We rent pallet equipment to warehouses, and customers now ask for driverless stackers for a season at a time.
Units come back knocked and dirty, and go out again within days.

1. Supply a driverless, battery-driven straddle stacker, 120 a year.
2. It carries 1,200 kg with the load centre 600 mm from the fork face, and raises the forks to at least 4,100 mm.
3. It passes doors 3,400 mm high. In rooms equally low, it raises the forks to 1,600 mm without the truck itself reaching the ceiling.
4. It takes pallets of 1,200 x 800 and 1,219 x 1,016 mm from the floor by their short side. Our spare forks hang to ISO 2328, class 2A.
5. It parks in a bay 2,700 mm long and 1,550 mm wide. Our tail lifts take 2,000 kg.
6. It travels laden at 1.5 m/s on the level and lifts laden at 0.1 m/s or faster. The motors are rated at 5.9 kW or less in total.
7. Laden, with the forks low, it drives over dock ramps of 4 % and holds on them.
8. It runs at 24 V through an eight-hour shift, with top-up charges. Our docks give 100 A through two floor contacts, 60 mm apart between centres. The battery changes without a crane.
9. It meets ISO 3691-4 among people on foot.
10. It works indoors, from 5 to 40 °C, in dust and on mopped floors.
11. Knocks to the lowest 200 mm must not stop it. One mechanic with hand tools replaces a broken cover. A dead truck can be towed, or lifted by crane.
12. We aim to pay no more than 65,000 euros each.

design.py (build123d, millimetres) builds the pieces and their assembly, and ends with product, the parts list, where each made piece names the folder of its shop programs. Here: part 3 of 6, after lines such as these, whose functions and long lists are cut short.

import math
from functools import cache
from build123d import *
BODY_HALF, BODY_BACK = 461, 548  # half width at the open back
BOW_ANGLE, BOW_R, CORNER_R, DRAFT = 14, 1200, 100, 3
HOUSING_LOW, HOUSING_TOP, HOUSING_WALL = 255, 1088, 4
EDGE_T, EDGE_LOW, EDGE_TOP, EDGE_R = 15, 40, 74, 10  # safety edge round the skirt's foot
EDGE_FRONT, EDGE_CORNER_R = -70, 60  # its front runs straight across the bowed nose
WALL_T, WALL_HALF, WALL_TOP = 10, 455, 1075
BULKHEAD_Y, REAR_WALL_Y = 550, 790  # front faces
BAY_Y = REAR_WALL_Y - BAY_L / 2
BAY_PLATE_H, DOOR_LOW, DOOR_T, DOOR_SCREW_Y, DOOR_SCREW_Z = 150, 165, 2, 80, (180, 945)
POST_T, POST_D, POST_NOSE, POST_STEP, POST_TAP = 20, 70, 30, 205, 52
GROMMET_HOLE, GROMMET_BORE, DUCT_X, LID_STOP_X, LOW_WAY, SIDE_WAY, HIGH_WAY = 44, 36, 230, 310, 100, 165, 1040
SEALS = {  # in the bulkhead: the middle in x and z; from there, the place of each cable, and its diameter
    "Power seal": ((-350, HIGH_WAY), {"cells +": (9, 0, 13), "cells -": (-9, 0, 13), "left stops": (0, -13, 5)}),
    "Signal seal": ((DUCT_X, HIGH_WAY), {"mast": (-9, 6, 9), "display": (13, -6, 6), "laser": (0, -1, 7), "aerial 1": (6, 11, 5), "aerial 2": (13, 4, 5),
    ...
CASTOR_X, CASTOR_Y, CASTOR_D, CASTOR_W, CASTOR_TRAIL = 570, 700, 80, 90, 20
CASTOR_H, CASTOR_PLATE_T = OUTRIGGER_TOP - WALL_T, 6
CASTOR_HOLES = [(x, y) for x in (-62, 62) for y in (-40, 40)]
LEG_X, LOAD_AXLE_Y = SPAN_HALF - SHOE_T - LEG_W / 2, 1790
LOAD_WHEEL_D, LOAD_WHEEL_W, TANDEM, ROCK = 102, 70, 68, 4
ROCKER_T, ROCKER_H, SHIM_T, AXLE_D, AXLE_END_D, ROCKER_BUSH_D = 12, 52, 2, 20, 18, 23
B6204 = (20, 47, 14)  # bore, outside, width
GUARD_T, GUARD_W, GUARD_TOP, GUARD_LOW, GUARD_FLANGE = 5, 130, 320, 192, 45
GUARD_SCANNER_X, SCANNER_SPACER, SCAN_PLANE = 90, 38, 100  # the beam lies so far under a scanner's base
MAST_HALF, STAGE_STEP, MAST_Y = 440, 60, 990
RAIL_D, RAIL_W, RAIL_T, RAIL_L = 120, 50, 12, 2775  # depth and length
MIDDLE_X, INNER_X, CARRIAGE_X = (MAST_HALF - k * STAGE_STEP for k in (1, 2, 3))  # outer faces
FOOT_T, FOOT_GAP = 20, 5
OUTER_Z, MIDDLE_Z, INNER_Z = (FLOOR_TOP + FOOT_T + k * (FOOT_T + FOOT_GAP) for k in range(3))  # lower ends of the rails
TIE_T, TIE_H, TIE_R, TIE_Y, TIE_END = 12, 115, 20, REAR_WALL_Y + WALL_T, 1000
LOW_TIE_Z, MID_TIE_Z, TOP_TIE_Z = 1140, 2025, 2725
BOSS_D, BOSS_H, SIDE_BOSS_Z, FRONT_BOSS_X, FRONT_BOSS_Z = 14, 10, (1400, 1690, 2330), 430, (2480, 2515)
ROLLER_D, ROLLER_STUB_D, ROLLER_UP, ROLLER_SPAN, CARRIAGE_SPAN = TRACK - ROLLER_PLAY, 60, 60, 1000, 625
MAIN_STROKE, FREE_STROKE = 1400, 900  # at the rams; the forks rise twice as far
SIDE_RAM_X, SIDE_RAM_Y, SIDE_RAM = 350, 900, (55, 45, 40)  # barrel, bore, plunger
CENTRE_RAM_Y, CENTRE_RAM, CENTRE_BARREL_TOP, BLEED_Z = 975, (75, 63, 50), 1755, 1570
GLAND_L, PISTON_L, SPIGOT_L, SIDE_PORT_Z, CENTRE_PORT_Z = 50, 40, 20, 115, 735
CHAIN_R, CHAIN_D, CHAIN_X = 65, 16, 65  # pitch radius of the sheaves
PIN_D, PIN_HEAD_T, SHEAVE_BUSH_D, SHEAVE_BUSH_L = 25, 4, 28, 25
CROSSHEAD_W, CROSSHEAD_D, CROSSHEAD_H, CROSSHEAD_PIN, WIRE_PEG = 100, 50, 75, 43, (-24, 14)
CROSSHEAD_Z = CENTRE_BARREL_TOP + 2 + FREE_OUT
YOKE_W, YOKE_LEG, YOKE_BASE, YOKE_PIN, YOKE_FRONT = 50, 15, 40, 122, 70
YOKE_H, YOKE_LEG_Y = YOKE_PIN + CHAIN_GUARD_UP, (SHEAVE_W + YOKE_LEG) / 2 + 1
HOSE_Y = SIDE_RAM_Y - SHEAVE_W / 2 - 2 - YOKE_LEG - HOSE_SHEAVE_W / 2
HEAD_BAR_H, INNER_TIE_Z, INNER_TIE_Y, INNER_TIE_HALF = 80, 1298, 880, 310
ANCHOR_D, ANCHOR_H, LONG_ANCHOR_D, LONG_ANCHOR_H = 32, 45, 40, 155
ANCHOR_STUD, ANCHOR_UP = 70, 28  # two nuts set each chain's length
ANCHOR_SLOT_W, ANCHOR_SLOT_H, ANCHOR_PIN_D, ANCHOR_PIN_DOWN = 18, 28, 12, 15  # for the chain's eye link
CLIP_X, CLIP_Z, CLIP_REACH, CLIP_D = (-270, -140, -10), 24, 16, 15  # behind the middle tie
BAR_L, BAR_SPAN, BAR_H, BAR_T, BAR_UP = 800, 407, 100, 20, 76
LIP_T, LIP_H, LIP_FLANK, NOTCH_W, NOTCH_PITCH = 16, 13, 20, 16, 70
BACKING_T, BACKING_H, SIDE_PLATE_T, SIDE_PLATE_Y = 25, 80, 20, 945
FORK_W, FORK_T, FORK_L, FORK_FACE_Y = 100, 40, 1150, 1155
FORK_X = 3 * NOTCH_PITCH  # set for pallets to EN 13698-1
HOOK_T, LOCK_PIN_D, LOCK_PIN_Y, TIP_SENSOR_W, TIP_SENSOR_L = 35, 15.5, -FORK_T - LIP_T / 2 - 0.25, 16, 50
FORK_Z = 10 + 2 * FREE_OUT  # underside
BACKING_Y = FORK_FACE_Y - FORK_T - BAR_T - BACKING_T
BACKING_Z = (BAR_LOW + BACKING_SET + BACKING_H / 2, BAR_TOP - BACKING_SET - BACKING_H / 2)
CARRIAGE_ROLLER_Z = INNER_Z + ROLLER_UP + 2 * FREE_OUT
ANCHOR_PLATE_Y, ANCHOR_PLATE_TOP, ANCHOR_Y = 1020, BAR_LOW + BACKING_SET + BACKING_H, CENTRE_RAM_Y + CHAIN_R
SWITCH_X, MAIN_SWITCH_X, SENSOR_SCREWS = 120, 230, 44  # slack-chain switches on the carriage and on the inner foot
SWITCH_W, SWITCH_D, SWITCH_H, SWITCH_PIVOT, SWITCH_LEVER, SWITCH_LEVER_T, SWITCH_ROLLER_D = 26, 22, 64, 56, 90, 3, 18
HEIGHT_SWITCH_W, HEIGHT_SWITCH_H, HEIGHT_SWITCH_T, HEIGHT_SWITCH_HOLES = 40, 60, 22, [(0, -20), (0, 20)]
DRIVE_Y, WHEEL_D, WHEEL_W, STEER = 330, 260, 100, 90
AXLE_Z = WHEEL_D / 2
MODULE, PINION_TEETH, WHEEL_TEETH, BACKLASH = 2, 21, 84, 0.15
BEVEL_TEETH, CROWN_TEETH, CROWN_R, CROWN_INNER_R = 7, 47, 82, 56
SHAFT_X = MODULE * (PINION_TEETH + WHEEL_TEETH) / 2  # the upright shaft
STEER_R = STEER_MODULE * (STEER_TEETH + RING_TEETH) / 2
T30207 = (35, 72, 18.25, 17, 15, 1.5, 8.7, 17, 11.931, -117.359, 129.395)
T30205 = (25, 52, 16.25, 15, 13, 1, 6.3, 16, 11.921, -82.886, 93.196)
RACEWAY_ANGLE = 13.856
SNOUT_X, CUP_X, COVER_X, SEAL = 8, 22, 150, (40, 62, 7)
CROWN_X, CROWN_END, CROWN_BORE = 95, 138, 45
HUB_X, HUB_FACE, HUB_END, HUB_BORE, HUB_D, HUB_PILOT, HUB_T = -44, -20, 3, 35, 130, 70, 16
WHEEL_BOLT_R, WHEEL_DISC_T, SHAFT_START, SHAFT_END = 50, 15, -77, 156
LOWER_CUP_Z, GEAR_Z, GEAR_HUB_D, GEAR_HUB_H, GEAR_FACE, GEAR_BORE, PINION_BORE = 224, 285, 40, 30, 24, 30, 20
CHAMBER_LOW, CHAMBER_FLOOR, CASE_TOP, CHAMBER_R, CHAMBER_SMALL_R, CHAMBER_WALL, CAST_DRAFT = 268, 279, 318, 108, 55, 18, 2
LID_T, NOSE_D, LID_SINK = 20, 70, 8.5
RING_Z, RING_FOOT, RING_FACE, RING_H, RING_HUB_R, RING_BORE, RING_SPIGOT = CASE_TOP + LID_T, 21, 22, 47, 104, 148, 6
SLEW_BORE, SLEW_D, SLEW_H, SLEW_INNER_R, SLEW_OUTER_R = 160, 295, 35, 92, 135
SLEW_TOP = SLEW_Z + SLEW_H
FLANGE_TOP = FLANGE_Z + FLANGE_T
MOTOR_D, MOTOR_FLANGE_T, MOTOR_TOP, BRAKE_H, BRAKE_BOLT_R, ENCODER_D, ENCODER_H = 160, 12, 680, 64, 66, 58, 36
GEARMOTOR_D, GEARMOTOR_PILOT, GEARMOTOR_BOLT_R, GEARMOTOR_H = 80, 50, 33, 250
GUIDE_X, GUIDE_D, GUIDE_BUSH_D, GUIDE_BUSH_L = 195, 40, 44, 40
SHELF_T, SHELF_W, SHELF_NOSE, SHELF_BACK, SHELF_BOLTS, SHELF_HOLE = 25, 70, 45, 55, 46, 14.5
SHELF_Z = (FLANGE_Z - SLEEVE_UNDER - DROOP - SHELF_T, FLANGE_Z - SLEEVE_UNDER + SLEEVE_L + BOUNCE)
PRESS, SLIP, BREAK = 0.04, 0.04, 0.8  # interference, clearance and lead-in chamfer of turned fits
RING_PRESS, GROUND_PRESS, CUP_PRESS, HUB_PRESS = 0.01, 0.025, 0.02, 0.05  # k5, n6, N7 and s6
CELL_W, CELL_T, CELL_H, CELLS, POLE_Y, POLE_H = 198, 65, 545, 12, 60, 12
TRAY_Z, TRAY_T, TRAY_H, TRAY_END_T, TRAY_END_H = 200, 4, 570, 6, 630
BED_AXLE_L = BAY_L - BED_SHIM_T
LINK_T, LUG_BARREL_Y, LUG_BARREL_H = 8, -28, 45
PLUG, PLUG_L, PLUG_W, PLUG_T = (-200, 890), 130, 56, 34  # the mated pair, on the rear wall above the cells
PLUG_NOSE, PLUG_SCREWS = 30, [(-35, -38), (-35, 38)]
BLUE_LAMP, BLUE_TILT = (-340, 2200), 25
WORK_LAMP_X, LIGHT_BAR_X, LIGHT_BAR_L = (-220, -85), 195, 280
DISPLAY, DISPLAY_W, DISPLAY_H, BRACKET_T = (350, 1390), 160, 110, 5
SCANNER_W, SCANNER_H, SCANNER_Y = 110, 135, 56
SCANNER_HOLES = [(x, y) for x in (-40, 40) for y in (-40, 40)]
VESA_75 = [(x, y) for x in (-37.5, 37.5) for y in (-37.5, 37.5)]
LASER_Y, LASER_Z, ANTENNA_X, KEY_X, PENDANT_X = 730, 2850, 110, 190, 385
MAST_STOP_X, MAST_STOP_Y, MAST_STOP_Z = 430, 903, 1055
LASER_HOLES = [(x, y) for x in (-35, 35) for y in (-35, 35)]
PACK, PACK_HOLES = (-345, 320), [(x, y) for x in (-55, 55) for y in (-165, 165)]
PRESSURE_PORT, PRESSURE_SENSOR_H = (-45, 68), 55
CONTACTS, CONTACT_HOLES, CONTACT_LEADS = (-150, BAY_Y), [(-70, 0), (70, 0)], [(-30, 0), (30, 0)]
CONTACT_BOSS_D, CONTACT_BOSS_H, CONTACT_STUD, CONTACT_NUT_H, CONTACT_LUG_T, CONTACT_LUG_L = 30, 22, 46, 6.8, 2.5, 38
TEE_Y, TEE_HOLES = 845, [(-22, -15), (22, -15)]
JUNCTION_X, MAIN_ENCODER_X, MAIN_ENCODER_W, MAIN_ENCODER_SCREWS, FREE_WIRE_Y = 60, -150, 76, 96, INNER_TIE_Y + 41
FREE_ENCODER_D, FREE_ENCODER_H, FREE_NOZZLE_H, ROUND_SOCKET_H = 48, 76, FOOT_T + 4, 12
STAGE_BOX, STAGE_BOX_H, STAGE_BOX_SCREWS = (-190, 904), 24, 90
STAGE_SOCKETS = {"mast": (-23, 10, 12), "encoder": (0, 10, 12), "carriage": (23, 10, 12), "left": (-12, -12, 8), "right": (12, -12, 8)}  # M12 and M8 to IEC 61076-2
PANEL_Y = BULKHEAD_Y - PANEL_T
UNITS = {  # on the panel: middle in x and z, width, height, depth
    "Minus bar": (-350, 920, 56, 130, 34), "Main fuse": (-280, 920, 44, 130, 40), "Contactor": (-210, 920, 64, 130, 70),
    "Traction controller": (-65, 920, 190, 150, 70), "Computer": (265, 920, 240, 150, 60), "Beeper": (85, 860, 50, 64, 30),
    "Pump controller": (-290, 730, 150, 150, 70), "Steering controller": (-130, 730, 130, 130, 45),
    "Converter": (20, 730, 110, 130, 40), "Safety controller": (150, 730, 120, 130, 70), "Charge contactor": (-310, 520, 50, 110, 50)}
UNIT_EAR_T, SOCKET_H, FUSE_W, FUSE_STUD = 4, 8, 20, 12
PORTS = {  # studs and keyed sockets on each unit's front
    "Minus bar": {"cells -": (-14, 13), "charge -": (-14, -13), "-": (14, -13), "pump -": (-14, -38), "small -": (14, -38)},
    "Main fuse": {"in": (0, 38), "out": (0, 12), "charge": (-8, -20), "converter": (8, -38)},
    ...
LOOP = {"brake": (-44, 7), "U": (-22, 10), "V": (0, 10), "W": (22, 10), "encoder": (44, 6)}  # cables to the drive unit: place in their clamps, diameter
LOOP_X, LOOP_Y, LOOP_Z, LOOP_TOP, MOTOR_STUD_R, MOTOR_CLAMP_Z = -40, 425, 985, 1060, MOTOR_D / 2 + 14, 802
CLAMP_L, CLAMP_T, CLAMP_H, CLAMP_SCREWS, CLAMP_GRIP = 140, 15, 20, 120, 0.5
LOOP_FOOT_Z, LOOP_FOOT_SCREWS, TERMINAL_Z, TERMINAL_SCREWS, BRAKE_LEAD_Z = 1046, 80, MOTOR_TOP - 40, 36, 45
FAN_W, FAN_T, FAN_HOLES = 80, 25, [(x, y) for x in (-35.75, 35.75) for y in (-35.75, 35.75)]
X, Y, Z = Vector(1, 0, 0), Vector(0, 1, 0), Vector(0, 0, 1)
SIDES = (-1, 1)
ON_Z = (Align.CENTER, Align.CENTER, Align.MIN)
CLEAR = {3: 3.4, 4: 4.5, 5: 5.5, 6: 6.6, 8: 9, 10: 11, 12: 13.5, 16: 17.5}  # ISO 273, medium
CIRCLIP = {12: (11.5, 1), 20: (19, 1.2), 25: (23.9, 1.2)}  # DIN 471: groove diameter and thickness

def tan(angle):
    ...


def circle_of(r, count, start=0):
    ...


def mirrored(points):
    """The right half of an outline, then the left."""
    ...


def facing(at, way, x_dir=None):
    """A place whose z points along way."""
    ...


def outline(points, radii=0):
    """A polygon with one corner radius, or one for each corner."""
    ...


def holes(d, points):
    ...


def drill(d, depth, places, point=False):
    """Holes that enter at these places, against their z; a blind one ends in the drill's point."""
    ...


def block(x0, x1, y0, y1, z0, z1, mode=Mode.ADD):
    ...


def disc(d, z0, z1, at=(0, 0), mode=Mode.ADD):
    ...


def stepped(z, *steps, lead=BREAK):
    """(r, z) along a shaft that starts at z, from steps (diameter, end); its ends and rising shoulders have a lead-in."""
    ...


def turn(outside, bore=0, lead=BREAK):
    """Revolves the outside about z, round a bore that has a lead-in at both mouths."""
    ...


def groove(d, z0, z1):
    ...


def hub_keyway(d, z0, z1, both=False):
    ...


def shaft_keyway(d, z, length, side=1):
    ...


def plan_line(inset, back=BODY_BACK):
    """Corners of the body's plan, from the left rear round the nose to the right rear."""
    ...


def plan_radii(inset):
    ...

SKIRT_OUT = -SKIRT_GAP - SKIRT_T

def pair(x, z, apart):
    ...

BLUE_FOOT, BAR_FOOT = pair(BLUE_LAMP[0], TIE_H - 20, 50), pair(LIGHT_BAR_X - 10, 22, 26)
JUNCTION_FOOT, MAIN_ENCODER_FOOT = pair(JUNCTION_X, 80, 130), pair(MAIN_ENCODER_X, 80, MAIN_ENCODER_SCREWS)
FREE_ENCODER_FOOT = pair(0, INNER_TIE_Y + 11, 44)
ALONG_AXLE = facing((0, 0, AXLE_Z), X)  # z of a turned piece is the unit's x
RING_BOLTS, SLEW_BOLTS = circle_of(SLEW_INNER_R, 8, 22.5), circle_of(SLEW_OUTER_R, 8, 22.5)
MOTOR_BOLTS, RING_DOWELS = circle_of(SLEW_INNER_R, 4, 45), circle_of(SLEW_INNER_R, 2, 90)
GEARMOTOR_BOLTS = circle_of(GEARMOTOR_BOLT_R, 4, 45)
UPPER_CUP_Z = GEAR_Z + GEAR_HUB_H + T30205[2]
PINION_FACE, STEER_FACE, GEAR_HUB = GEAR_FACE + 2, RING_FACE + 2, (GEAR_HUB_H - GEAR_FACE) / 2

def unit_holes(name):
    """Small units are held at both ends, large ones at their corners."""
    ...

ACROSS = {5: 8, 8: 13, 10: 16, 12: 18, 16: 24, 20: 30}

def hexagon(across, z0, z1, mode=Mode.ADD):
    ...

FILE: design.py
@cache
def make_taper_cup(size):
    """Its back lies on z = 0."""
    _, d, _, _, cup, corner, _, _, _, apex, _ = size
    with BuildPart() as ring:
        disc(d, 0, cup)
        fillet(ring.edges().filter_by(GeomType.CIRCLE).sort_by(Axis.Z)[0], corner)
        Cone(0.04 - apex * tan(RACEWAY_ANGLE), 0.04 + (cup - apex) * tan(RACEWAY_ANGLE), cup, align=ON_Z, mode=Mode.SUBTRACT)
    return ring.part


@cache
def make_taper_cone(size):
    """Inner ring with its cage and rollers, in the cup's coordinates."""
    bore, d, width, cone, _, corner, roller, count, lean, apex, middle = size
    taper, length, low, high = RACEWAY_ANGLE - lean, 0.68 * cone, width - 0.87 * cone, width - 0.19 * cone
    r_low, r_high = ((z - apex) * tan(lean - taper) + 0.05 for z in (low, high))
    cage, flare, rib = (bore + d) / 4 + 0.2 * roller, 0.41 * cone * tan(lean), 0.12 * roller
    with BuildPart() as ring:
        with Locations((0, 0, (low + high) / 2)):
            Cone(cage - flare, cage + flare, 0.82 * cone)
            Cone(cage - flare - rib, cage + flare - rib, 0.82 * cone, mode=Mode.SUBTRACT)
        with Locations(*[Rot(0, 0, 360 * k / count) * Pos(0, 0, apex) * Rot(0, lean, 0) * Pos(0, 0, middle) for k in range(count)]):
            Cone((middle - length / 2) * tan(taper), (middle + length / 2) * tan(taper), length)
        section = [(bore / 2, width - cone), (r_low + rib, width - cone), (r_low + rib, low), (r_low, low), (r_high, high), (r_high + 0.35 * roller, high), (r_high + 0.35 * roller, width), (bore / 2, width)]
        revolve(Plane.XZ * outline(section, [0] * 7 + [corner]), Axis.Z)
    return ring.part


def make_shaft_seal():
    r, out, w = SEAL[0] / 2, SEAL[1] / 2, SEAL[2]
    with BuildPart() as seal:
        revolve(Plane.XZ * outline([(r + 1.5, 0), (out, 0), (out, w), (out - 2.5, w), (out - 2.5, 2), (r + 3, 2), (r + 3, w - 0.5), (r + 1.5, w - 0.5), (r, w - 2)]), Axis.Z)
    return seal.part


def make_o_ring(bore, cord):
    with BuildPart() as ring:
        Torus((bore + cord) / 2, cord / 2)
    return ring.part


@cache
def make_oil_plug():
    with BuildPart() as plug:
        turn([(6, -12), (6, 0), (8.5, 0), (8.5, 3)])
        hexagon(6, -4, 3, Mode.SUBTRACT)
    return plug.part


@cache
def make_grommet(hole, bore, wall, second_lip=False, over=1.03):
    """The lip lies under z = 0, against the pull of the cable or hose; with no second lip, the shank is that much over its hole."""
    r, lip = hole / 2 * (1 if second_lip else over), hole / 2 + 4
    far = [(r, wall), (lip, wall), (lip, wall + 3)] if second_lip else [(r, wall + 3)]
    with BuildPart() as grommet:
        turn([(lip, -3), (lip, 0), (r, 0), *far], bore)
    return grommet.part


def make_cable_seal(name):
    """Sealing grommet, slit to lay the made-up cables in; its hole in the bulkhead squeezes it shut on them."""
    ways = SEALS[name][1].values()
    with BuildPart() as seal:
        add(make_grommet(GROMMET_HOLE, 0, WALL_T, over=1.06 if len(ways) > 1 else 1.08))  # about a tenth of its rubber
        for x, y, d in ways:
            disc(d, -WALL_T, 2 * WALL_T, (x, y), Mode.SUBTRACT)
    return seal.part


def make_lid_seal():
    """On the bulkhead's top edge, drawn as the battery lid squeezes it; its lip shuts the gap to the housing's roof."""
    lid, back = WALL_TOP + DOOR_T, BULKHEAD_Y + WALL_T
    section = [(BODY_BACK, WALL_TOP), (back, WALL_TOP), (back, lid), (BULKHEAD_Y, lid), (BULKHEAD_Y, HOUSING_TOP - 2), (BODY_BACK, HOUSING_TOP - 2)]
    with BuildPart() as seal:
        extrude(Plane.YZ * outline(section), WALL_HALF - 3, both=True)
    return seal.part


# ---------------------------------------------------------------- bought units: wheels and rollers

@cache
def make_tyre(d, width):
    """Polyurethane, cast on its rim."""
    r, rim = d / 2, 0.4 * d
    with BuildPart() as tyre:
        revolve(Plane.XZ * outline([(rim, -width / 2), (r, -width / 2), (r, width / 2), (rim, width / 2)], [0, 5, 5, 0]), Axis.Z)
    return tyre.part


def make_drive_rim():
    r, half, disc_x = 0.4 * WHEEL_D, WHEEL_W / 2, HUB_FACE - WHEEL_DISC_T
    with BuildPart() as rim:
        section = [(HUB_PILOT / 2, disc_x), (r - 20, disc_x), (r - 12, -half), (r, -half), (r, half), (r - 10, half), (r - 14, HUB_FACE), (HUB_PILOT / 2, HUB_FACE)]
        revolve(Plane.XZ * outline(section), Axis.Z)
        drill(CLEAR[12], WHEEL_DISC_T, [Pos(x, y, HUB_FACE) for x, y in circle_of(WHEEL_BOLT_R, 5)])
    return rim.part


@cache
def make_load_wheel_hub():
    half = LOAD_WHEEL_W / 2
    with BuildPart() as hub:
        turn([(0.4 * LOAD_WHEEL_D, -half), (0.4 * LOAD_WHEEL_D, half)], 40, lead=0)
        drill(B6204[1] - RING_PRESS, B6204[2], [facing(side * half * Z, side * Z) for side in SIDES])
    return hub.part


@cache
def make_castor_plate():
    """The origin of a castor's plate and fork is on the floor, under the swivel."""
    low = CASTOR_H - CASTOR_PLATE_T
    with BuildPart() as plate:
        with BuildSketch(Plane.XY.offset(low)):
            RectangleRounded(146, 104, 10)
            holes(CLEAR[10], CASTOR_HOLES)
        extrude(amount=CASTOR_PLATE_T)
        turn([(14, low - 24), (14, low - 19), (9, low - 19), (9, low - 11), (40, low - 11), (40, low)])  # king pin and upper race
    return plate.part


@cache
def make_castor_fork():
    top, half, axle = CASTOR_H - CASTOR_PLATE_T - 11.05, CASTOR_W / 2 + 0.5, CASTOR_D / 2
    with BuildPart() as fork:
        side = [(-36, top), (-36, top - 10), (CASTOR_TRAIL - 14, axle - 14), (CASTOR_TRAIL + 16, axle - 14), (CASTOR_TRAIL + 14, top)]
        extrude(Plane.YZ * outline(side, [0, 0, 12, 12, 0]), half + 6, both=True)
        block(-half, half, -60, 60, 0, top - 7.9, Mode.SUBTRACT)
        disc(18.1, top - 8, top, mode=Mode.SUBTRACT)
        with Locations(facing((0, CASTOR_TRAIL, axle), X)):
            Cylinder(7.5, 2 * half + 18)
    return fork.part


@cache
def make_castor_wheel():
    with BuildPart() as wheel:
        revolve(Plane.XZ * outline([(7.55, -CASTOR_W / 2), (CASTOR_D / 2, -CASTOR_W / 2), (CASTOR_D / 2, CASTOR_W / 2), (7.55, CASTOR_W / 2)], [0, 5, 5, 0]), Axis.Z)
    return wheel.part

@cache
def make_roller_stub():
    """Welding stub of a combined roller; its side roller, set by an eccentric, rolls along y, up the rail's web. The welding jig holds the flat on top."""
    r, reach = ROLLER_STUB_D / 2, STAGE_STEP - RAIL_T
    with BuildPart() as stub:
        turn([(r, 0), (r, 15), (r - 5, 15), (r - 5, reach - 8), (r - 2, reach - 8), (r - 2, reach - 4)])
        block(-r, r, r - 3, r, 0, 15, Mode.SUBTRACT)
        with Locations(facing((0, 0, reach - 12.5), X)):
            Cylinder(12, 18)
    return stub.part


@cache
def make_roller_ring():
    r, reach = ROLLER_STUB_D / 2, STAGE_STEP - RAIL_T
    with BuildPart() as ring:
        section = [(r - 4.95, 15.1), (ROLLER_D / 2, 15.1), (ROLLER_D / 2, reach - 5), (r - 1.5, reach - 5), (r - 1.5, reach - 8.1), (r - 4.95, reach - 8.1)]
        revolve(Plane.XZ * outline(section, [0, 3, 3, 0, 0, 0]), Axis.Z)
    return ring.part


@cache
def make_bed_axle():
    with BuildPart() as axle:
        disc(20, 0, BED_AXLE_L)
        drill(10, 24, [Pos(0, 0, BED_AXLE_L), facing((0, 0, 0), -Z)])
    return axle.part


# ---------------------------------------------------------------- bought units: drive

def make_motor_stator():
    """In the drive unit's coordinates: nose, end shield, four lugs, ribbed frame and terminal block."""
    r, neck, flange = MOTOR_D / 2, RING_BORE / 2 - 2, SLEW_TOP + MOTOR_FLANGE_T
    with BuildPart() as stator:
        turn([(NOSE_D / 2 - 1, CASE_TOP + 2), (NOSE_D / 2 - 0.02, CASE_TOP + 3), (NOSE_D / 2 - 0.02, RING_Z + 2), (neck - 1, RING_Z + 2), (neck, RING_Z + 3),
              (neck, SLEW_TOP), (r, SLEW_TOP), (r, MOTOR_TOP)], 25.2, lead=0)
        with BuildSketch(Plane.XY.offset(SLEW_TOP)):
            with PolarLocations(SLEW_INNER_R - 10, len(MOTOR_BOLTS), 45):
                SlotCenterToCenter(20, 24)
        extrude(amount=MOTOR_FLANGE_T)
        groove(NOSE_D - 4, CASE_TOP + 8, CASE_TOP + 11.4)  # O-ring 66 x 2.5
        for z in range(flange + 30, MOTOR_TOP - 80, 20):
            groove(MOTOR_D - 10, z, z + 10)
        disc(92, flange + 20, MOTOR_TOP - 35, mode=Mode.SUBTRACT)
        block(-33, 33, TERMINAL_FACE, 10 - r, TERMINAL_Z - 20, TERMINAL_Z + 20)
        for phase in "UVW":
            disc(8, TERMINAL_Z + 20, MOTOR_STUD_Z, (LOOP[phase][0], -MOTOR_STUD_R))
        drill(6, 14, [facing((x, TERMINAL_FACE, z), -Y) for x, z in pair(0, TERMINAL_Z, TERMINAL_SCREWS)])
        drill(CLEAR[10], MOTOR_FLANGE_T, [Pos(x, y, flange) for x, y in MOTOR_BOLTS])
        drill(6, 16, [Pos(x, y, MOTOR_TOP) for x, y in BRAKE_BOLTS])
    return stator.part


TERMINAL_FACE, MOTOR_STUD_Z = -MOTOR_STUD_R - CLAMP_T, MOTOR_TOP - 8
BRAKE_WAY, ENCODER_WAY = (Vector(LOOP[name][0], -MOTOR_STUD_R).normalized() for name in ("brake", "encoder"))  # their leads leave toward the clamp
BRAKE_BOLTS, ENCODER_SCREWS = circle_of(BRAKE_BOLT_R, 3, 90), pair(0, 0, 76)
PINION_Z, BRAKE_KEY_Z = GEAR_Z + GEAR_HUB - 1, MOTOR_TOP + 21.5


def make_motor_rotor():
    with BuildPart() as rotor:
        turn(stepped(PINION_Z - 5, (PINION_BORE, PINION_Z + PINION_FACE), (25, SLEW_TOP + 36), (90, MOTOR_TOP - 37), (25, MOTOR_TOP + 40), (12, MOTOR_TOP + BRAKE_H + 28), lead=0.5))
        groove(CIRCLIP[20][0], PINION_Z - 1.3, PINION_Z)
        shaft_keyway(PINION_BORE, PINION_Z + PINION_FACE / 2, 20)
        shaft_keyway(25, BRAKE_KEY_Z, 20)
    return rotor.part


def make_brake_body():
    """Friction flange, armature plate and coil body, with two screws that release it for towing; it stands on z = 0."""
    with BuildPart() as body:
        disc(148, 0, 9)
        disc(147, 19.1, 27)
        disc(148, 27.3, BRAKE_H)
        for at in BRAKE_BOLTS:
            disc(11, 0, 28, at)
        with BuildSketch(Plane.XY.offset(BRAKE_H)):
            with PolarLocations(BRAKE_BOLT_R - 6, 2):
                RegularPolygon(6.5, 6, major_radius=False)
        extrude(amount=12)
        disc(43, 0, BRAKE_H, mode=Mode.SUBTRACT)
        drill(6.4, BRAKE_H, [Pos(x, y, BRAKE_H) for x, y in BRAKE_BOLTS])
        drill(4, 12, [Pos(x, y, BRAKE_H) for x, y in ENCODER_SCREWS])
    return body.part


def make_brake_disc():
    with BuildPart() as rotor:
        turn([(59.5, 9.05), (59.5, 19.05), (21, 19.05), (21, 34)], 25, lead=0)
        hub_keyway(25, 9, 34)
    return rotor.part


def make_motor_encoder():
    with BuildPart() as encoder:
        with BuildSketch():
            SlotCenterToCenter(76, 14)
            holes(CLEAR[4], ENCODER_SCREWS)
        extrude(amount=2)
        disc(ENCODER_D, 0, ENCODER_H)
        disc(12.1, 0, 30, mode=Mode.SUBTRACT)
        with Locations(facing(ENCODER_WAY * ENCODER_D / 2 + ENCODER_H / 2 * Z, ENCODER_WAY)):
            Cylinder(7, 2 * SOCKET_H)
    return encoder.part


GEAR_MIDDLE = GEAR_Z + GEAR_HUB_H / 2


def make_bevel_pinion():
    """Pinion shaft of the spiral bevel set, its teeth drawn as their pitch cone."""
    slope = BEVEL_TEETH / CROWN_TEETH
    with BuildPart() as pinion:
        head = [(r * slope, AXLE_Z + r) for r in (CROWN_INNER_R, CROWN_R + 3)]
        turn(head + stepped(AXLE_Z + CROWN_R + 3, (T30207[0] + RING_PRESS, LOWER_CUP_Z + T30207[2]), (45, GEAR_Z), (GEAR_BORE, GEAR_Z + GEAR_HUB_H - 0.5), (T30205[0] + RING_PRESS, UPPER_CUP_Z - 2)))
        shaft_keyway(GEAR_BORE, GEAR_MIDDLE, 25)
    return pinion.part


def make_crown_wheel():
    """z is the unit's x; its teeth are drawn as their pitch cone."""
    face = [(r, SHAFT_X + r * BEVEL_TEETH / CROWN_TEETH + 0.5) for r in (CROWN_INNER_R, CROWN_R)]
    with BuildPart() as crown:
        turn([(35, CROWN_X), (35, SHAFT_X + 16), (CROWN_INNER_R - 3, SHAFT_X + 16), *face, (CROWN_R, CROWN_END - 4), (29, CROWN_END - 4), (29, CROWN_END)], CROWN_BORE)
        hub_keyway(CROWN_BORE, CROWN_X, CROWN_END)
    return crown.part


SLEW_PITCH = (SLEW_BORE + SLEW_D) / 4


def make_slewing_inner():
    with BuildPart() as ring:
        r = SLEW_PITCH - 3
        turn([(r, 0), (r, SLEW_H / 2 - 8), (r + 8, SLEW_H / 2), (r, SLEW_H / 2 + 8), (r, SLEW_H)], SLEW_BORE)
        drill(CLEAR[10], SLEW_H, [Pos(x, y, SLEW_H) for x, y in circle_of(SLEW_INNER_R, 16)])
    return ring.part


def make_slewing_outer():
    with BuildPart() as ring:
        r = SLEW_PITCH - 2.9
        section = [(r + 4, 0), (SLEW_D / 2, 0), (SLEW_D / 2, SLEW_H), (r + 4, SLEW_H), (r, SLEW_H / 2 + 8), (r + 8, SLEW_H / 2), (r, SLEW_H / 2 - 8)]
        revolve(Plane.XZ * outline(section), Axis.Z)
        drill(10, SLEW_H, [Pos(x, y, SLEW_H) for x, y in SLEW_BOLTS])
    return ring.part


STEER_PINION_Z = RING_Z + RING_FOOT


def make_steering_motor():
    """Planetary gearbox, servo and absolute encoder; it stands on z = 0."""
    with BuildPart() as motor:
        turn(stepped(-16, (GEARMOTOR_PILOT - 0.04, 0), (GEARMOTOR_D, 105)))
        with BuildSketch(Plane.XY.offset(105)):
            RectangleRounded(GEARMOTOR_D, GEARMOTOR_D, 10)
        extrude(amount=GEARMOTOR_H - 135)
        disc(62, GEARMOTOR_H - 30, GEARMOTOR_H)
        for x in (-15, 15):
            disc(16, GEARMOTOR_H, GEARMOTOR_H + SOCKET_H, (x, 0))
        disc(26.1, -16, 30, mode=Mode.SUBTRACT)
        disc(36.1, 10, 30, mode=Mode.SUBTRACT)
        drill(6, 15, [facing((x, y, 0), -Z) for x, y in GEARMOTOR_BOLTS])
    return motor.part


def make_steering_output():
    low = STEER_PINION_Z - FLANGE_TOP
    with BuildPart() as shaft:
        turn(stepped(low - 4.5, (PINION_BORE, low + STEER_FACE), (26, 10.1), (36, 29.9), lead=0.5))
        groove(CIRCLIP[20][0], low - 1.3, low)
        shaft_keyway(PINION_BORE, low + STEER_FACE / 2, 20)
    return shaft.part


# ---------------------------------------------------------------- bought units: lift

SIDE_BARREL_L, CENTRE_BARREL_L = TOP_TIE_Z - OUTER_Z - 40, CENTRE_BARREL_TOP - INNER_Z


def ram_barrel(size, length, stroke, port, collar=None):
    """Single acting; it stands on z = 0 with an M16 thread in its base, and its M18 x 1.5 port looks along -y."""
    d, bore, rod = size
    with BuildPart() as barrel:
        turn(stepped(0, (d, collar), (88, collar + 15), (d, length), lead=1.5) if collar else stepped(0, (d, length), lead=1.5))
        disc(bore, length - GLAND_L - stroke - PISTON_L, length - GLAND_L, mode=Mode.SUBTRACT)
        disc(rod + 0.1, length - GLAND_L, length, mode=Mode.SUBTRACT)
        drill(16, 26, [facing((0, 0, 0), -Z)])
        drill(30, 5, [facing((0, -d / 2, port), -Y)])
        drill(18, 17, [facing((0, -d / 2, port), -Y)])
    return barrel.part


def ram_plunger(size, length, stroke, out):
    """Drawn closed; its shoulder stands out from the gland by out."""
    _, bore, rod = size
    low = length - GLAND_L - stroke - PISTON_L
    with BuildPart() as plunger:
        turn(stepped(low, (bore - 0.1, low + PISTON_L), (rod, length + out), (PIN_D - SLIP, length + out + SPIGOT_L)))
    return plunger.part


@cache
def make_side_barrel():
    return ram_barrel(SIDE_RAM, SIDE_BARREL_L, MAIN_STROKE, SIDE_PORT_Z - OUTER_Z)


@cache
def make_side_plunger():
    return ram_plunger(SIDE_RAM, SIDE_BARREL_L, MAIN_STROKE, TOP_TIE_Z - OUTER_Z - SIDE_BARREL_L)


def make_centre_barrel():
    with BuildPart() as barrel:
        add(ram_barrel(CENTRE_RAM, CENTRE_BARREL_L, FREE_STROKE, CENTRE_PORT_Z - INNER_Z, INNER_TIE_Z + FOOT_T - INNER_Z))
        with BuildSketch(facing((3 - CENTRE_RAM[0] / 2, 0, BLEED_Z - INNER_Z), -X)):  # bleed screw
            RegularPolygon(9.5, 6, major_radius=False)
        extrude(amount=8)
    return barrel.part


def make_centre_plunger():
    return ram_plunger(CENTRE_RAM, CENTRE_BARREL_L, FREE_STROKE, 2)


@cache
def make_burst_valve():
    """Screws into a ram's port; its banjo takes the hose from the side."""
    with BuildPart() as valve:
        turn([(9, -11), (9, 0), (14, 0), (14, 34)])
        hexagon(24, 34, 42)
    return valve.part


def make_tee_block():
    with BuildPart() as tee:
        block(-32, 32, -25, 25, 0, 10)
        block(-14, 14, -25, 25, 10, 65)
        block(-32, 32, -4, 25, 10, 65)
        drill(CLEAR[6], 10, [Pos(x, y, 10) for x, y in TEE_HOLES])
    return tee.part


PUMP_STUDS, PUMP_TOP, VALVE_COIL, VALVE_TOP, PACK_PORT, VALVE_BLOCK_TOP = [(-20, -5), (20, -5)], 560, (-40, -88), 380, (35, 85, 290), 320


def make_power_pack():
    """Tank of 10 litres with the gear pump in it, the valve block on top."""
    with BuildPart() as pack:
        turn(stepped(VALVE_BLOCK_TOP, (125, 345), (118, 510), (125, PUMP_TOP - 15), lead=2))
        for at in PUMP_STUDS:
            disc(10, PUMP_TOP - 15, PUMP_TOP, at)
        with BuildSketch():
            RectangleRounded(150, 360, 10)
            holes(CLEAR[8], PACK_HOLES)
        extrude(amount=6)
        with BuildSketch():
            RectangleRounded(160, 300, 25)
        extrude(amount=250)
        block(-65, 65, -65, PACK_PORT[1], 250, VALVE_BLOCK_TOP)
        disc(50, 250, 280, (30, -115))  # filler and breather
        disc(36, VALVE_BLOCK_TOP, VALVE_TOP, VALVE_COIL)  # coil of the lowering valve
        block(-60, -20, -108, -65, 285, VALVE_BLOCK_TOP)
        drill(14, 15, [Pos(*PRESSURE_PORT, VALVE_BLOCK_TOP)])
    return pack.part


def make_pressure_sensor():
    with BuildPart() as sensor:
        turn([(7, -12), (7, 0), (10, 0), (10, PRESSURE_SENSOR_H - 12), (6, PRESSURE_SENSOR_H - 12), (6, PRESSURE_SENSOR_H)])
        hexagon(22, 0, 10)
    return sensor.part


@cache
def make_fork():
    """Forged fork to ISO 2328 class 2A; its origin is under the middle of the shank's face. Its cable channel is left out"""
    back, top, low, lip = -FORK_T, BAR_UP + BAR_SPAN, BAR_UP, -FORK_T - LIP_T - 0.5
    nose, reach = lip - 24, LIP_H - 1
    flank = lip - reach * tan(LIP_FLANK)
    side = [(back, 0), (FORK_L - 500, 0), (FORK_L, FORK_T - 10), (FORK_L, FORK_T), (0, FORK_T), (0, top + HOOK_T), (nose, top + HOOK_T), (nose, top - reach), (flank, top - reach),
            (lip, top), (back, top), (back, low - 0.2), (lip, low - 0.2), (flank, low + reach), (nose, low + reach), (nose, low - 28), (back, low - 28)]
    with BuildPart() as fork:
        extrude(Plane.YZ * outline(side, [45, 0, 4, 4, 25, 20, 8] + [0] * 7 + [0, 8, 0]), FORK_W / 2, both=True)
        plan = [(FORK_W / 2, nose), (FORK_W / 2, FORK_L - 80), (FORK_W / 2 - 20, FORK_L)]
        extrude(outline(mirrored(plan), [0, 0, 15, 15, 0, 0]), top + HOOK_T, dir=Z, mode=Mode.INTERSECT)
        drill(LOCK_PIN_D + 0.2, HOOK_T, [Pos(0, LOCK_PIN_Y, top + HOOK_T)])
        block(-TIP_SENSOR_W / 2, TIP_SENSOR_W / 2, FORK_L - TIP_SENSOR_L, FORK_L, 0, FORK_T, Mode.SUBTRACT)
    return fork.part


@cache
def make_tip_sensor():
    with BuildPart() as sensor:
        block(-TIP_SENSOR_W / 2, TIP_SENSOR_W / 2, FORK_L - TIP_SENSOR_L, FORK_L - 4, FORK_T - 9.5, FORK_T - 0.5)
    return sensor.part


@cache
def make_lock_pin():
    """It drops into a notch of the lip, which is open fore and aft, so the fork never hangs on it."""
    with BuildPart() as pin:
        turn(stepped(2 - HOOK_T - LIP_H, (LOCK_PIN_D, 0), (18, 10), (26, 22)))
    return pin.part


# ---------------------------------------------------------------- bought units: electrics

@cache
def make_cell():
    with BuildPart() as cell:
        Box(CELL_T, CELL_W, CELL_H, align=ON_Z)
        for side in SIDES:
            disc(30, CELL_H, CELL_H + POLE_H, (0, side * POLE_Y))
        disc(40, CELL_H, CELL_H + 22)  # filler cap
        drill(10, 20, [Pos(0, side * POLE_Y, CELL_H + POLE_H) for side in SIDES])
    return cell.part


@cache
def make_cell_link():
    with BuildPart() as link:
        with BuildSketch():
            SlotCenterToCenter(CELL_T, 16)
            with Locations(*pair(0, 0, CELL_T)):
                Circle(17)
            holes(10.5, pair(0, 0, CELL_T))
        extrude(amount=LINK_T)
    return link.part


@cache
def make_cable_lug():
    """End terminal, moulded over like the links; its barrel stands beside the pole."""
    with BuildPart() as lug:
        with BuildSketch():
            Circle(17)
            SlotCenterPoint((0, LUG_BARREL_Y / 2), (0, LUG_BARREL_Y), 18)
            holes(10.5, [(0, 0)])
        extrude(amount=LINK_T)
        disc(18, LINK_T, LUG_BARREL_H, (0, LUG_BARREL_Y))
    return lug.part


@cache
def make_pole_bolt():
    """Its head is moulded over, and its collar seals on the link's insulation, so no live metal lies bare."""
    with BuildPart() as bolt:
        turn([(5, -20), (5, 0), (15, 0), (15, 3), (13, 5)])
        hexagon(22, 5, 16)
    return bolt.part


def make_battery_socket():
    """The truck's half of the battery connector; its back lies on z = 0, its mouth on x = 0."""
    half = PLUG_W / 2
    with BuildPart() as body:
        with BuildSketch():
            SlotCenterPoint((PLUG_SCREWS[0][0], 0), PLUG_SCREWS[0], 18)
            holes(CLEAR[6], PLUG_SCREWS)
        extrude(amount=UNIT_EAR_T)
        block(-PLUG_L / 2, 0, -half, half, 0, PLUG_T)
        extrude(Plane.YZ * plug_nose(0), PLUG_NOSE, dir=-X, mode=Mode.SUBTRACT)
    return body.part


def plug_nose(play):
    """Its two round corners key it."""
    wall = 5 + play
    return outline(mirrored([(PLUG_W / 2 - wall, wall), (PLUG_W / 2 - wall, PLUG_T - wall)]), [1, 8, 8, 1])


def make_battery_plug():
    """The battery's half: only its contact springs hold it, and its handle pulls it out along +x."""
    with BuildPart() as plug:
        block(0, PLUG_L / 2, -PLUG_W / 2, PLUG_W / 2, 2, PLUG_T)
        extrude(Plane.YZ * plug_nose(0.1), PLUG_NOSE - 0.5, dir=-X)
        chamfer(plug.faces().sort_by(Axis.X)[0].edges(), BREAK)
        with BuildSketch(Plane.XY.offset(PLUG_T)):
            add(outline([(15, -22), (65, -54), (120, -54), (120, 54), (65, 54), (15, 22)], 12))
            with Locations((88, 0)):
                RectangleRounded(34, 86, 10, mode=Mode.SUBTRACT)
        extrude(amount=10)
    return plug.part


def make_panel_unit(name):
    """A case on a base with screw ears, and its studs and sockets in front."""
    _, _, w, h, depth = UNITS[name]
    with BuildPart() as unit:
        with BuildSketch():
            RectangleRounded(w, h, 4)
            holes(CLEAR[5], unit_holes(name))
        extrude(amount=UNIT_EAR_T)
        with BuildSketch():
            RectangleRounded(w, h - 30, 6)
        extrude(amount=depth)
        fillet(unit.edges().group_by(Axis.Z)[-1], 3)
        for port, at in PORTS[name].items():
            if port[-1] in "+-" or len(port) == 1 or w < 100:
                disc(14, depth, depth + SOCKET_H, at)
            else:
                block(at[0] - 9, at[0] + 9, at[1] - 7, at[1] + 7, depth, depth + SOCKET_H)
                block(at[0] - 2, at[0] + 2, at[1] + 7, at[1] + 9, depth, depth + SOCKET_H)  # key
        if name == "Contactor":
            disc(8, FUSE_SEAT, FUSE_SEAT + FUSE_STUD, PORTS[name]["steering"])
    return unit.part


FUSE_SEAT = UNITS["Contactor"][4] + SOCKET_H


def make_steering_fuse():
    """Sits right on the contactor's stud, so all of the thin lead lies behind it; its insulating nut is drawn as one with it"""
    with BuildPart() as fuse:
        with BuildSketch():
            RectangleRounded(FUSE_W, FUSE_W, 2)
        extrude(amount=FUSE_W / 2)
        hexagon(ACROSS[10], FUSE_W / 2, FUSE_W)
        disc(8, 0, FUSE_STUD + 2, mode=Mode.SUBTRACT)
    return fuse.part


def make_fan():
    with BuildPart() as fan:
        with BuildSketch():
            RectangleRounded(FAN_W, FAN_W, 4)
            holes(FAN_W - 4, [(0, 0)])
            Circle(17)
            with PolarLocations(0, 4, angular_range=180):
                Rectangle(FAN_W - 2, 4)
            holes(CLEAR[4], FAN_HOLES)
        extrude(amount=FAN_T)
    return fan.part


@cache
def make_scanner():
    """Hangs by its base, at z = 0; the conical window looks out all round."""
    with BuildPart() as scanner:
        with BuildSketch():
            RectangleRounded(SCANNER_W, SCANNER_W, 14)
        extrude(amount=-75)
        turn([(38, -SCANNER_H), (42, -SCANNER_H + 4), (42, -125), (51, -75)])
        drill(5, 10, [Pos(x, y) for x, y in SCANNER_HOLES])
    return scanner.part


def make_navigation_laser():
    with BuildPart() as laser:
        with BuildSketch():
            RectangleRounded(100, 100, 12)
        extrude(amount=85)
        turn([(46, 85), (46, 105), (42, 105), (38, 155), (45, 155), (45, 170), (40, 175)])
        drill(6, 12, [facing((x, y, 0), -Z) for x, y in LASER_HOLES])
    return laser.part


@cache
def make_aerial():
    with BuildPart() as aerial:
        turn([(6, -14), (6, 0), (12, 0), (12, 18), (7, 26), (5, 80)])
    return aerial.part


BLUE_HEAD = Location((0, -42, BLUE_LAMP[1] - MID_TIE_Z - BLUE_FOOT[0][1]), (90 + BLUE_TILT, 0, 0))


def make_blue_lamp():
    """Its origin is between the screws of its bracket, on the tie's face."""
    with BuildPart() as lamp:
        block(-36, 36, -3, 0, -12, 14)
        block(-15, 15, -3, 0, 14, 60)
        block(-15, 15, -30, 0, 57, 60)
        with BuildSketch(BLUE_HEAD * Pos(0, 0, -25)):
            Ellipse(66, 45)
        extrude(amount=50)
        drill(CLEAR[6], 3, [facing((x, -3, 0), -Y) for x, _ in pair(0, 0, 50)])
    return lamp.part


@cache
def make_lens(half_w, half_h):
    with BuildPart() as lens:
        with BuildSketch():
            Ellipse(half_w, half_h)
        extrude(amount=5)
    return lens.part


@cache
def make_work_lamp():
    """Its origin is on its screw, z out from the tie."""
    with BuildPart() as lamp:
        block(-11, 11, -30, 11, 0, 3)
        with BuildSketch():
            with Locations((0, -36)):
                Ellipse(32, 19)
        extrude(amount=24)
        drill(CLEAR[6], 3, [Pos(0, 0, 3)])
    return lamp.part


def make_light_bar():
    """Its origin is between its screws, z out from the tie."""
    with BuildPart() as bar:
        block(-24, 24, -24, 11, 0, 3)
        with BuildSketch(facing((10, -12, 12), -Y)):
            Circle(11)
        extrude(amount=LIGHT_BAR_L)
        drill(CLEAR[6], 3, [Pos(x, 0, 3) for x, _ in pair(0, 0, 26)])
    return bar.part


def make_red_lamp():
    with BuildPart() as lamp:
        revolve(Plane.XZ * outline([(0, -14), (11, -14), (11, 0), (30, 0), (30, 10), (26, 10), (24, 46), (0, 46)], [0, 0, 0, 0, 2, 0, 18, 0]), Axis.Z)
    return lamp.part


def make_display():
    """Its back lies on z = 0, with the holes of VESA 75."""
    with BuildPart() as display:
        with BuildSketch():
            RectangleRounded(DISPLAY_W, DISPLAY_H, 32)
        extrude(amount=36)
        fillet(display.edges().group_by(Axis.Z)[-1], 8)
        block(-45, 45, -30, 30, 34, 36, Mode.SUBTRACT)
        with Locations((0, 0, 36)), GridLocations(116, 20, 2, 3):  # keys
            Cylinder(6, 1.5, align=ON_Z)
        drill(4, 10, [facing((x, y, 0), -Z) for x, y in VESA_75])
    return display.part


def make_screen():
    with BuildPart() as screen:
        block(-45, 45, -30, 30, 34, 35.5)
    return screen.part


@cache
def make_eared_box(w, h, depth, apart, screw):
    with BuildPart() as box:
        with BuildSketch():
            SlotCenterToCenter(apart, 3 * screw)
            holes(CLEAR[screw], pair(0, 0, apart))
        extrude(amount=UNIT_EAR_T)
        with BuildSketch():
            RectangleRounded(w, h, min(w, h) / 6)
        extrude(amount=depth)
    return box.part


def switch_roller(aside):
    """Where a slack-chain switch's roller stands, so far aside of the lever's pivot."""
    return Vector(aside, SWITCH_PIVOT + math.sqrt(SWITCH_LEVER**2 - aside**2))


def switch_lever(roller):
    with BuildSketch() as lever:
        SlotCenterPoint((Vector(0, SWITCH_PIVOT) + roller) / 2, roller, 10)
    return lever.sketch


@cache
def make_chain_switch():
    """Beside a free-lift chain: its sprung roller leans on it along y, the way it folds, and swings through when it goes slack; the lever is drawn fast"""
    roller, reach = switch_roller((CHAIN_D + SWITCH_ROLLER_D) / 2), SWITCH_X - CHAIN_X
    with BuildPart() as switch:
        add(make_eared_box(SWITCH_W, SWITCH_D, SWITCH_H, SENSOR_SCREWS, 5))
        extrude(Plane.YZ.offset(-SWITCH_W / 2) * switch_lever(roller), SWITCH_LEVER_T, dir=-X)
        with Locations(facing((-reach, roller.X, roller.Y), X)):
            Cylinder(SWITCH_ROLLER_D / 2, SWITCH_D)
            Cylinder(4, reach - SWITCH_W / 2, align=ON_Z)
    return switch.part


@cache
def make_main_chain_switch():
    """The same switch with a forked lever, whose roller leans on a main chain along x, the way that one folds; the lever is drawn fast"""
    roller = switch_roller(SIDE_RAM_X - CHAIN_R - (CHAIN_D + SWITCH_ROLLER_D) / 2 - MAIN_SWITCH_X)
    with BuildPart() as switch:
        add(make_eared_box(SWITCH_W, SWITCH_D, SWITCH_H, SENSOR_SCREWS, 5))
        for side in SIDES:
            extrude(Plane.XZ.offset(-side * SWITCH_D / 2) * switch_lever(roller), SWITCH_LEVER_T, dir=side * Y)
        with Locations(facing((roller.X, 0, roller.Y), Y)):
            Cylinder(SWITCH_ROLLER_D / 2, SWITCH_D)
    return switch.part


def make_stage_box():
    """Hangs under the inner tie with its sockets down."""
    with BuildPart() as box:
        add(make_eared_box(70, 44, STAGE_BOX_H, STAGE_BOX_SCREWS, 5))
        for x, y, d in STAGE_SOCKETS.values():
            disc(d, STAGE_BOX_H, STAGE_BOX_H + ROUND_SOCKET_H, (x, y))
    return box.part


def make_height_switch():
    """Its back lies on z = 0; both outputs are on only while the backrest's flange stands before its face, 10 away."""
    with BuildPart() as switch:
        with BuildSketch():
            RectangleRounded(HEIGHT_SWITCH_W, HEIGHT_SWITCH_H, 4)
        extrude(amount=-HEIGHT_SWITCH_T)
        with Locations(facing((0, HEIGHT_SWITCH_H / 2, -HEIGHT_SWITCH_T / 2), Y)):
            Cylinder(6, ROUND_SOCKET_H, align=ON_Z)
        drill(5, 10, [Pos(x, y) for x, y in HEIGHT_SWITCH_HOLES])
    return switch.part


@cache
def make_cable_clip():
    """Its origin is under the screw; the loop lies toward +y."""
    with BuildPart() as clip:
        with BuildSketch(Plane.YZ):
            add(outline([(-8, 0), (CLIP_REACH, 0), (CLIP_REACH, 2), (-8, 2)]))
            with Locations((CLIP_REACH, CLIP_D / 2)):
                Circle(CLIP_D / 2)
                Circle(CLIP_D / 2 - 1, mode=Mode.SUBTRACT)
        extrude(amount=6, both=True)
        drill(CLEAR[6], 2, [Pos(0, 0, 2)])
    return clip.part


def make_tie_mount():
    with BuildPart() as mount:
        Box(26, 14, 6, align=ON_Z)
        drill(5, 6, [Pos(0, 0, 6)])
    return mount.part


@cache
def make_weld_boss():
    with BuildPart() as boss:
        disc(BOSS_D, 0, BOSS_H)
        chamfer(boss.edges().sort_by(Axis.Z)[-1], BREAK)
        drill(6, BOSS_H - 2, [Pos(0, 0, BOSS_H)])
    return boss.part


def make_safety_edge():
    """Foam bumper that stops the truck on touch. It fills the two corners that the nose hides from the scanners, so no leg can stand there unseen."""
    rear = plan_line(SKIRT_OUT - EDGE_T)[-1]
    plan = mirrored([(rear[0] - (BODY_BACK - EDGE_FRONT) * tan(DRAFT), EDGE_FRONT), rear])
    with BuildPart() as edge:
        extrude(Plane.XY.offset(EDGE_LOW) * outline(plan, [EDGE_CORNER_R, 0, 0, EDGE_CORNER_R]), EDGE_TOP - EDGE_LOW, dir=Z)
        fillet([e for face in edge.faces().filter_by(Plane.XY) for e in face.edges() if e.center().Y < BODY_BACK - 10], EDGE_R)
        extrude(outline(plan_line(SKIRT_OUT, BODY_BACK + 10), [0, *plan_radii(SKIRT_OUT), 0]), EDGE_TOP, dir=Z, mode=Mode.SUBTRACT)
    return edge.part


def make_free_encoder():
    """Draw-wire encoder, in x and y of the truck. It hangs from z = 0; its nozzle rises through the inner tie, and its M12 socket looks down."""
    with BuildPart() as encoder:
        extrude(Plane.XZ.offset(-INNER_TIE_Y) * outline(mirrored([(36, -FREE_ENCODER_H), (36, 0)]), [10, 0, 0, 10]), FREE_ENCODER_D, dir=Y)
        disc(10, 0, FREE_NOZZLE_H, (WIRE_PEG[0], FREE_WIRE_Y))
        disc(12, -FREE_ENCODER_H - ROUND_SOCKET_H, -FREE_ENCODER_H, (0, INNER_TIE_Y + FREE_ENCODER_D / 2))
        drill(5, 14, [Pos(x, y) for x, y in FREE_ENCODER_FOOT])
    return encoder.part


def make_charging_block():
    """Hangs under the floor plate, at z = 0; its bosses lead the studs up through it, and its slopes keep knocks off the contacts' edges."""
    slope = 50
    with BuildPart() as base:
        for z, out in ((-15, 0), (-2, slope)):
            with BuildSketch(Plane.XY.offset(z)):
                Rectangle(170 + 2 * out, 110 + 2 * out)
        loft(ruled=True)
        block(-85 - slope, 85 + slope, -55 - slope, 55 + slope, -2, 0)
        block(-81, 81, -50, 50, -15, -11, Mode.SUBTRACT)  # room for contacts and screw heads
        drill(CLEAR[8], 11, [Pos(x, y) for x, y in CONTACT_HOLES])
        for x, y in CONTACT_LEADS:
            disc(CONTACT_BOSS_D, 0, CONTACT_BOSS_H, (x, y))
            disc(8.2, -11, CONTACT_BOSS_H, (x, y), Mode.SUBTRACT)
            block(x - 20.1, x + 20.1, y - 48.1, y + 48.1, -11, -10, Mode.SUBTRACT)
    return base.part


@cache
def make_charging_contact():
    with BuildPart() as contact:
        block(-20, 20, -48, 48, -16, -10)
        disc(8, -10, CONTACT_STUD)
    return contact.part


@cache
def make_charging_lug():
    """Its barrel points along +y."""
    with BuildPart() as lug:
        with BuildSketch():
            SlotCenterPoint((0, 5), (0, 0), 16)
            holes(8.4, [(0, 0)])
        extrude(amount=CONTACT_LUG_T)
        with Locations(facing((0, 17, CONTACT_LUG_T), Y)):
            Cylinder(6, CONTACT_LUG_L - 17, align=ON_Z)
    return lug.part


@cache
def make_terminal_cap():
    """Grips the end of a stud, at z = 0, and covers its nut."""
    with BuildPart() as cap:
        revolve(Plane.XZ * outline([(0, 0), (3.96, 0), (3.96, -7), (9, -7), (9, -14), (11.5, -14), (11.5, 3), (0, 3)], [0] * 6 + [3, 0]), Axis.Z)
    return cap.part


def make_pendant_socket():
    """With its cap on; its origin is on the lid's face."""
    with BuildPart() as body:
        turn([(11, -25), (11, 0), (14, 0), (14, 3), (12, 3), (12, 14), (11, 15)])
    return body.part


@cache
def make_stop_collar():
    with BuildPart() as body:
        turn([(11, -13), (11, 0), (14.75, 0), (14.75, 11)])
        disc(18.3, 5, 11, mode=Mode.SUBTRACT)
    return body.part


@cache
def make_stop_head():
    with BuildPart() as head:
        revolve(Plane.XZ * outline([(0, 10.2), (9, 10.2), (9, 20), (20, 20), (20, 39), (0, 39)], [0, 0, 0, 1.5, 9.5, 0]), Axis.Z)
    return head.part


def make_key_switch():
    """The pieces of the key switch have their origin on the lid's face."""
    with BuildPart() as head:
        turn([(11, -13), (11, 0), (15, 0), (15, 7.5), (13.5, 9)])
        block(-1.5, 1.5, 10.3, 12.7, -1.6, 0)  # lug, in the hole's notch
        disc(19.3, 2, 9, mode=Mode.SUBTRACT)
    return head.part


def make_key_nut():
    with BuildPart() as nut:
        with BuildSketch(Plane.XY.offset(-DOOR_T)):
            Circle(14.3)
            holes(22, [(0, 0)])
            holes(2.4, circle_of(14.6, 12))
        extrude(amount=-5)
    return nut.part


def make_key_lock():
    with BuildPart() as lock:
        disc(19, 2, 10.5)
        chamfer(lock.edges().group_by(Axis.Z)[-1], 0.6)
        block(-1, 1, -4, 4, 9, 30)  # the key's blade
        with BuildSketch(Plane.YZ):
            with Locations((0, 32)):
                RectangleRounded(24, 20, 7)
            holes(5, [(0, 37)])
        extrude(amount=1, both=True)
    return lock.part.rotate(Axis.Z, 45)


@cache
def make_stop_contacts():
    with BuildPart() as contacts:
        block(-14.75, 14.75, -14.75, 14.75, -19, -13)
        block(-10, 10, -19, 19, -47, -19)
    return contacts.part


# ---------------------------------------------------------------- where the copies stand; of a pair, the left comes first

def front(y, x=0, z=0):
    """For what is drawn as seen from the nose: its z points forward from y."""
    return facing((x, y, z), -Y)


def flank(side, x, y=0, z=0):
    """z points out to that side, y up."""
    return facing((side * x, y, z), side * X, side * Y)


def across(x, y=0, z=0):
    """For what is drawn as seen from the right: its z points to the right from x."""
    return flank(1, x, y, z)


def handed(x, y, z):
    """A piece that is symmetric about its own z = 0, and on the left lies upside down."""
    return [Location((side * x, y, z), (0, 90 - 90 * side, 0)) for side in SIDES]


def turned_round(x, y, z=0):
    return [Location((side * x, y, z), (0, 0, 90 - 90 * side)) for side in SIDES]


def rails(x, z):
    return [Location((side * x, MAST_Y, z), (0, 0, 90 * side)) for side in SIDES]


def on(places, points, z=0):
    return [at * Pos(x, y, z) for at in places for x, y in points]


def under(places, points, z=0):
    return [at * FLIP for at in on(places, points, z)]


def raised(places, *heights):
    return [at * Pos(0, 0, z) for at in places for z in heights]


HERE, FLIP = Location(), Rot(180, 0, 0)
DRIVE = Pos(0, DRIVE_Y, 0)
AXLE = DRIVE * ALONG_AXLE
UPRIGHT = DRIVE * Location((SHAFT_X, 0, 0), (0, 0, 180 / WHEEL_TEETH))
GEARMOTOR = DRIVE * Pos(0, -STEER_R, FLANGE_TOP)

STEER_SHAFT = GEARMOTOR * Rot(0, 0, 90)
GUIDES = [DRIVE * Pos(side * GUIDE_X, 0, 0) for side in SIDES]
SHELF_FRONTS = [front(DRIVE_Y - SHELF_NOSE, side * GUIDE_X, z + SHELF_T / 2) for z in SHELF_Z for side in SIDES]
CASTORS = [Pos(side * CASTOR_X, CASTOR_Y, 0) for side in SIDES]
PIVOTS = [flank(side, LEG_X, LOAD_AXLE_Y, LOAD_WHEEL_D / 2) for side in SIDES]
LOAD_WHEELS = on(PIVOTS, pair(0, 0, 2 * TANDEM))
ROCKER_X = LOAD_WHEEL_W / 2 + SHIM_T + ROCKER_T / 2
SIDE_RAMS = [Pos(side * SIDE_RAM_X, SIDE_RAM_Y, OUTER_Z) for side in SIDES]
CENTRE = Location((0, CENTRE_RAM_Y, INNER_Z), (0, 0, 90))
RAILS = rails(MAST_HALF, OUTER_Z) + rails(MIDDLE_X, MIDDLE_Z) + rails(INNER_X, INNER_Z)
YOKES = [across(side * SIDE_RAM_X, SIDE_RAM_Y, TOP_TIE_Z) for side in SIDES]
MAIN_SHEAVE_Z, FREE_SHEAVE_Z = TOP_TIE_Z + YOKE_PIN, CROSSHEAD_Z + CROSSHEAD_PIN
YOKE_TOPS, CROSSHEAD_TOP = [Pos(side * SIDE_RAM_X, SIDE_RAM_Y, TOP_TIE_Z + YOKE_H) for side in SIDES], Pos(0, CENTRE_RAM_Y, CROSSHEAD_Z + CROSSHEAD_H)
SHEAVES = [front(SIDE_RAM_Y, side * SIDE_RAM_X, MAIN_SHEAVE_Z) for side in SIDES] + [across(side * CHAIN_X, CENTRE_RAM_Y, FREE_SHEAVE_Z) for side in SIDES]
STEADY_TOP, INNER_TIE_TOP = MID_TIE_Z + TIE_H, INNER_TIE_Z + FOOT_T
ANCHOR_SEATS = ([Pos(side * (SIDE_RAM_X + CHAIN_R), SIDE_RAM_Y, STEADY_TOP) for side in SIDES] + [Pos(side * (SIDE_RAM_X - CHAIN_R), SIDE_RAM_Y, INNER_Z) for side in SIDES]
                + [Location((side * CHAIN_X, ANCHOR_Y, ANCHOR_PLATE_TOP), (0, 0, 90)) for side in SIDES])
ANCHORS = raised(ANCHOR_SEATS, ANCHOR_UP)
LONG_ANCHORS = [Location((side * CHAIN_X, CENTRE_RAM_Y - CHAIN_R, INNER_TIE_TOP), (0, 0, 90)) for side in SIDES]
ANCHOR_PINS, LONG_ANCHOR_PINS = ([at * facing((0, -d / 2, h - ANCHOR_PIN_DOWN), Y) for at in places]
                                 for places, d, h in ((ANCHORS, ANCHOR_D, ANCHOR_H), (LONG_ANCHORS, LONG_ANCHOR_D, LONG_ANCHOR_H)))
KEEPERS = [Pos(side * SIDE_RAM_X, SIDE_RAM_Y, STEADY_TOP) for side in SIDES]
CABLE_GRIPS, HOSE_GRIPS = ([Pos(side * (SIDE_RAM_X + CHAIN_R), HOSE_Y, STEADY_TOP - FOOT_T), Pos(side * (SIDE_RAM_X - CHAIN_R), HOSE_Y, INNER_TIE_Z)] for side in SIDES)
ROLLERS = [flank(side, x, MAST_Y, z + up) for x, z, span in ((MIDDLE_X, MIDDLE_Z + ROLLER_UP, ROLLER_SPAN), (INNER_X, INNER_Z + ROLLER_UP, ROLLER_SPAN), (CARRIAGE_X, CARRIAGE_ROLLER_Z, CARRIAGE_SPAN))
           for side in SIDES for up in (0, span)]
FORKS = [Pos(side * FORK_X, FORK_FACE_Y, FORK_Z) for side in SIDES]
BAR_ENDS = [flank(side, BAR_L / 2, BACKING_Y + BACKING_T / 2, z) for side in SIDES for z in BACKING_Z]
GUARDS = turned_round(WALL_HALF, MAST_Y)
SCANNERS = [Pos(0, SCANNER_Y, POST_STEP), *on(GUARDS, [(GUARD_SCANNER_X, 0)], GUARD_TOP - GUARD_T - SCANNER_SPACER)]
STOPS = ([Pos(side * LID_STOP_X, BAY_Y, WALL_TOP + 2 * DOOR_T) for side in SIDES]
         + [facing((side * MAST_STOP_X, MAST_STOP_Y, MAST_STOP_Z), side * X) for side in SIDES])
KEY_SWITCH, PENDANT = (Pos(x, BAY_Y, WALL_TOP + 2 * DOOR_T) for x in (KEY_X, PENDANT_X))
BATTERY_PLUG = front(REAR_WALL_Y, *PLUG)
CELL_X = [(k - (CELLS - 1) / 2) * CELL_T for k in range(CELLS)]
POLE_Z = TRAY_Z + TRAY_T + CELL_H + POLE_H
LINKS = [Pos(x + CELL_T / 2, BAY_Y + POLE_Y * (-1) ** k, POLE_Z) for k, x in enumerate(CELL_X[:-1])]
END_POLES = [(CELL_X[0], BAY_Y - POLE_Y), (CELL_X[-1], BAY_Y - POLE_Y)]
PANEL, TIE_BACK = front(PANEL_Y), TIE_Y + TIE_T
MID_TIE, SCREEN = front(TIE_Y, z=MID_TIE_Z), front(TIE_Y - BRACKET_T, *DISPLAY)
JUNCTION, MAIN_ENCODER = (facing((x, TIE_BACK, MID_TIE_Z + JUNCTION_FOOT[0][1]), Y) for x in (JUNCTION_X, MAIN_ENCODER_X))
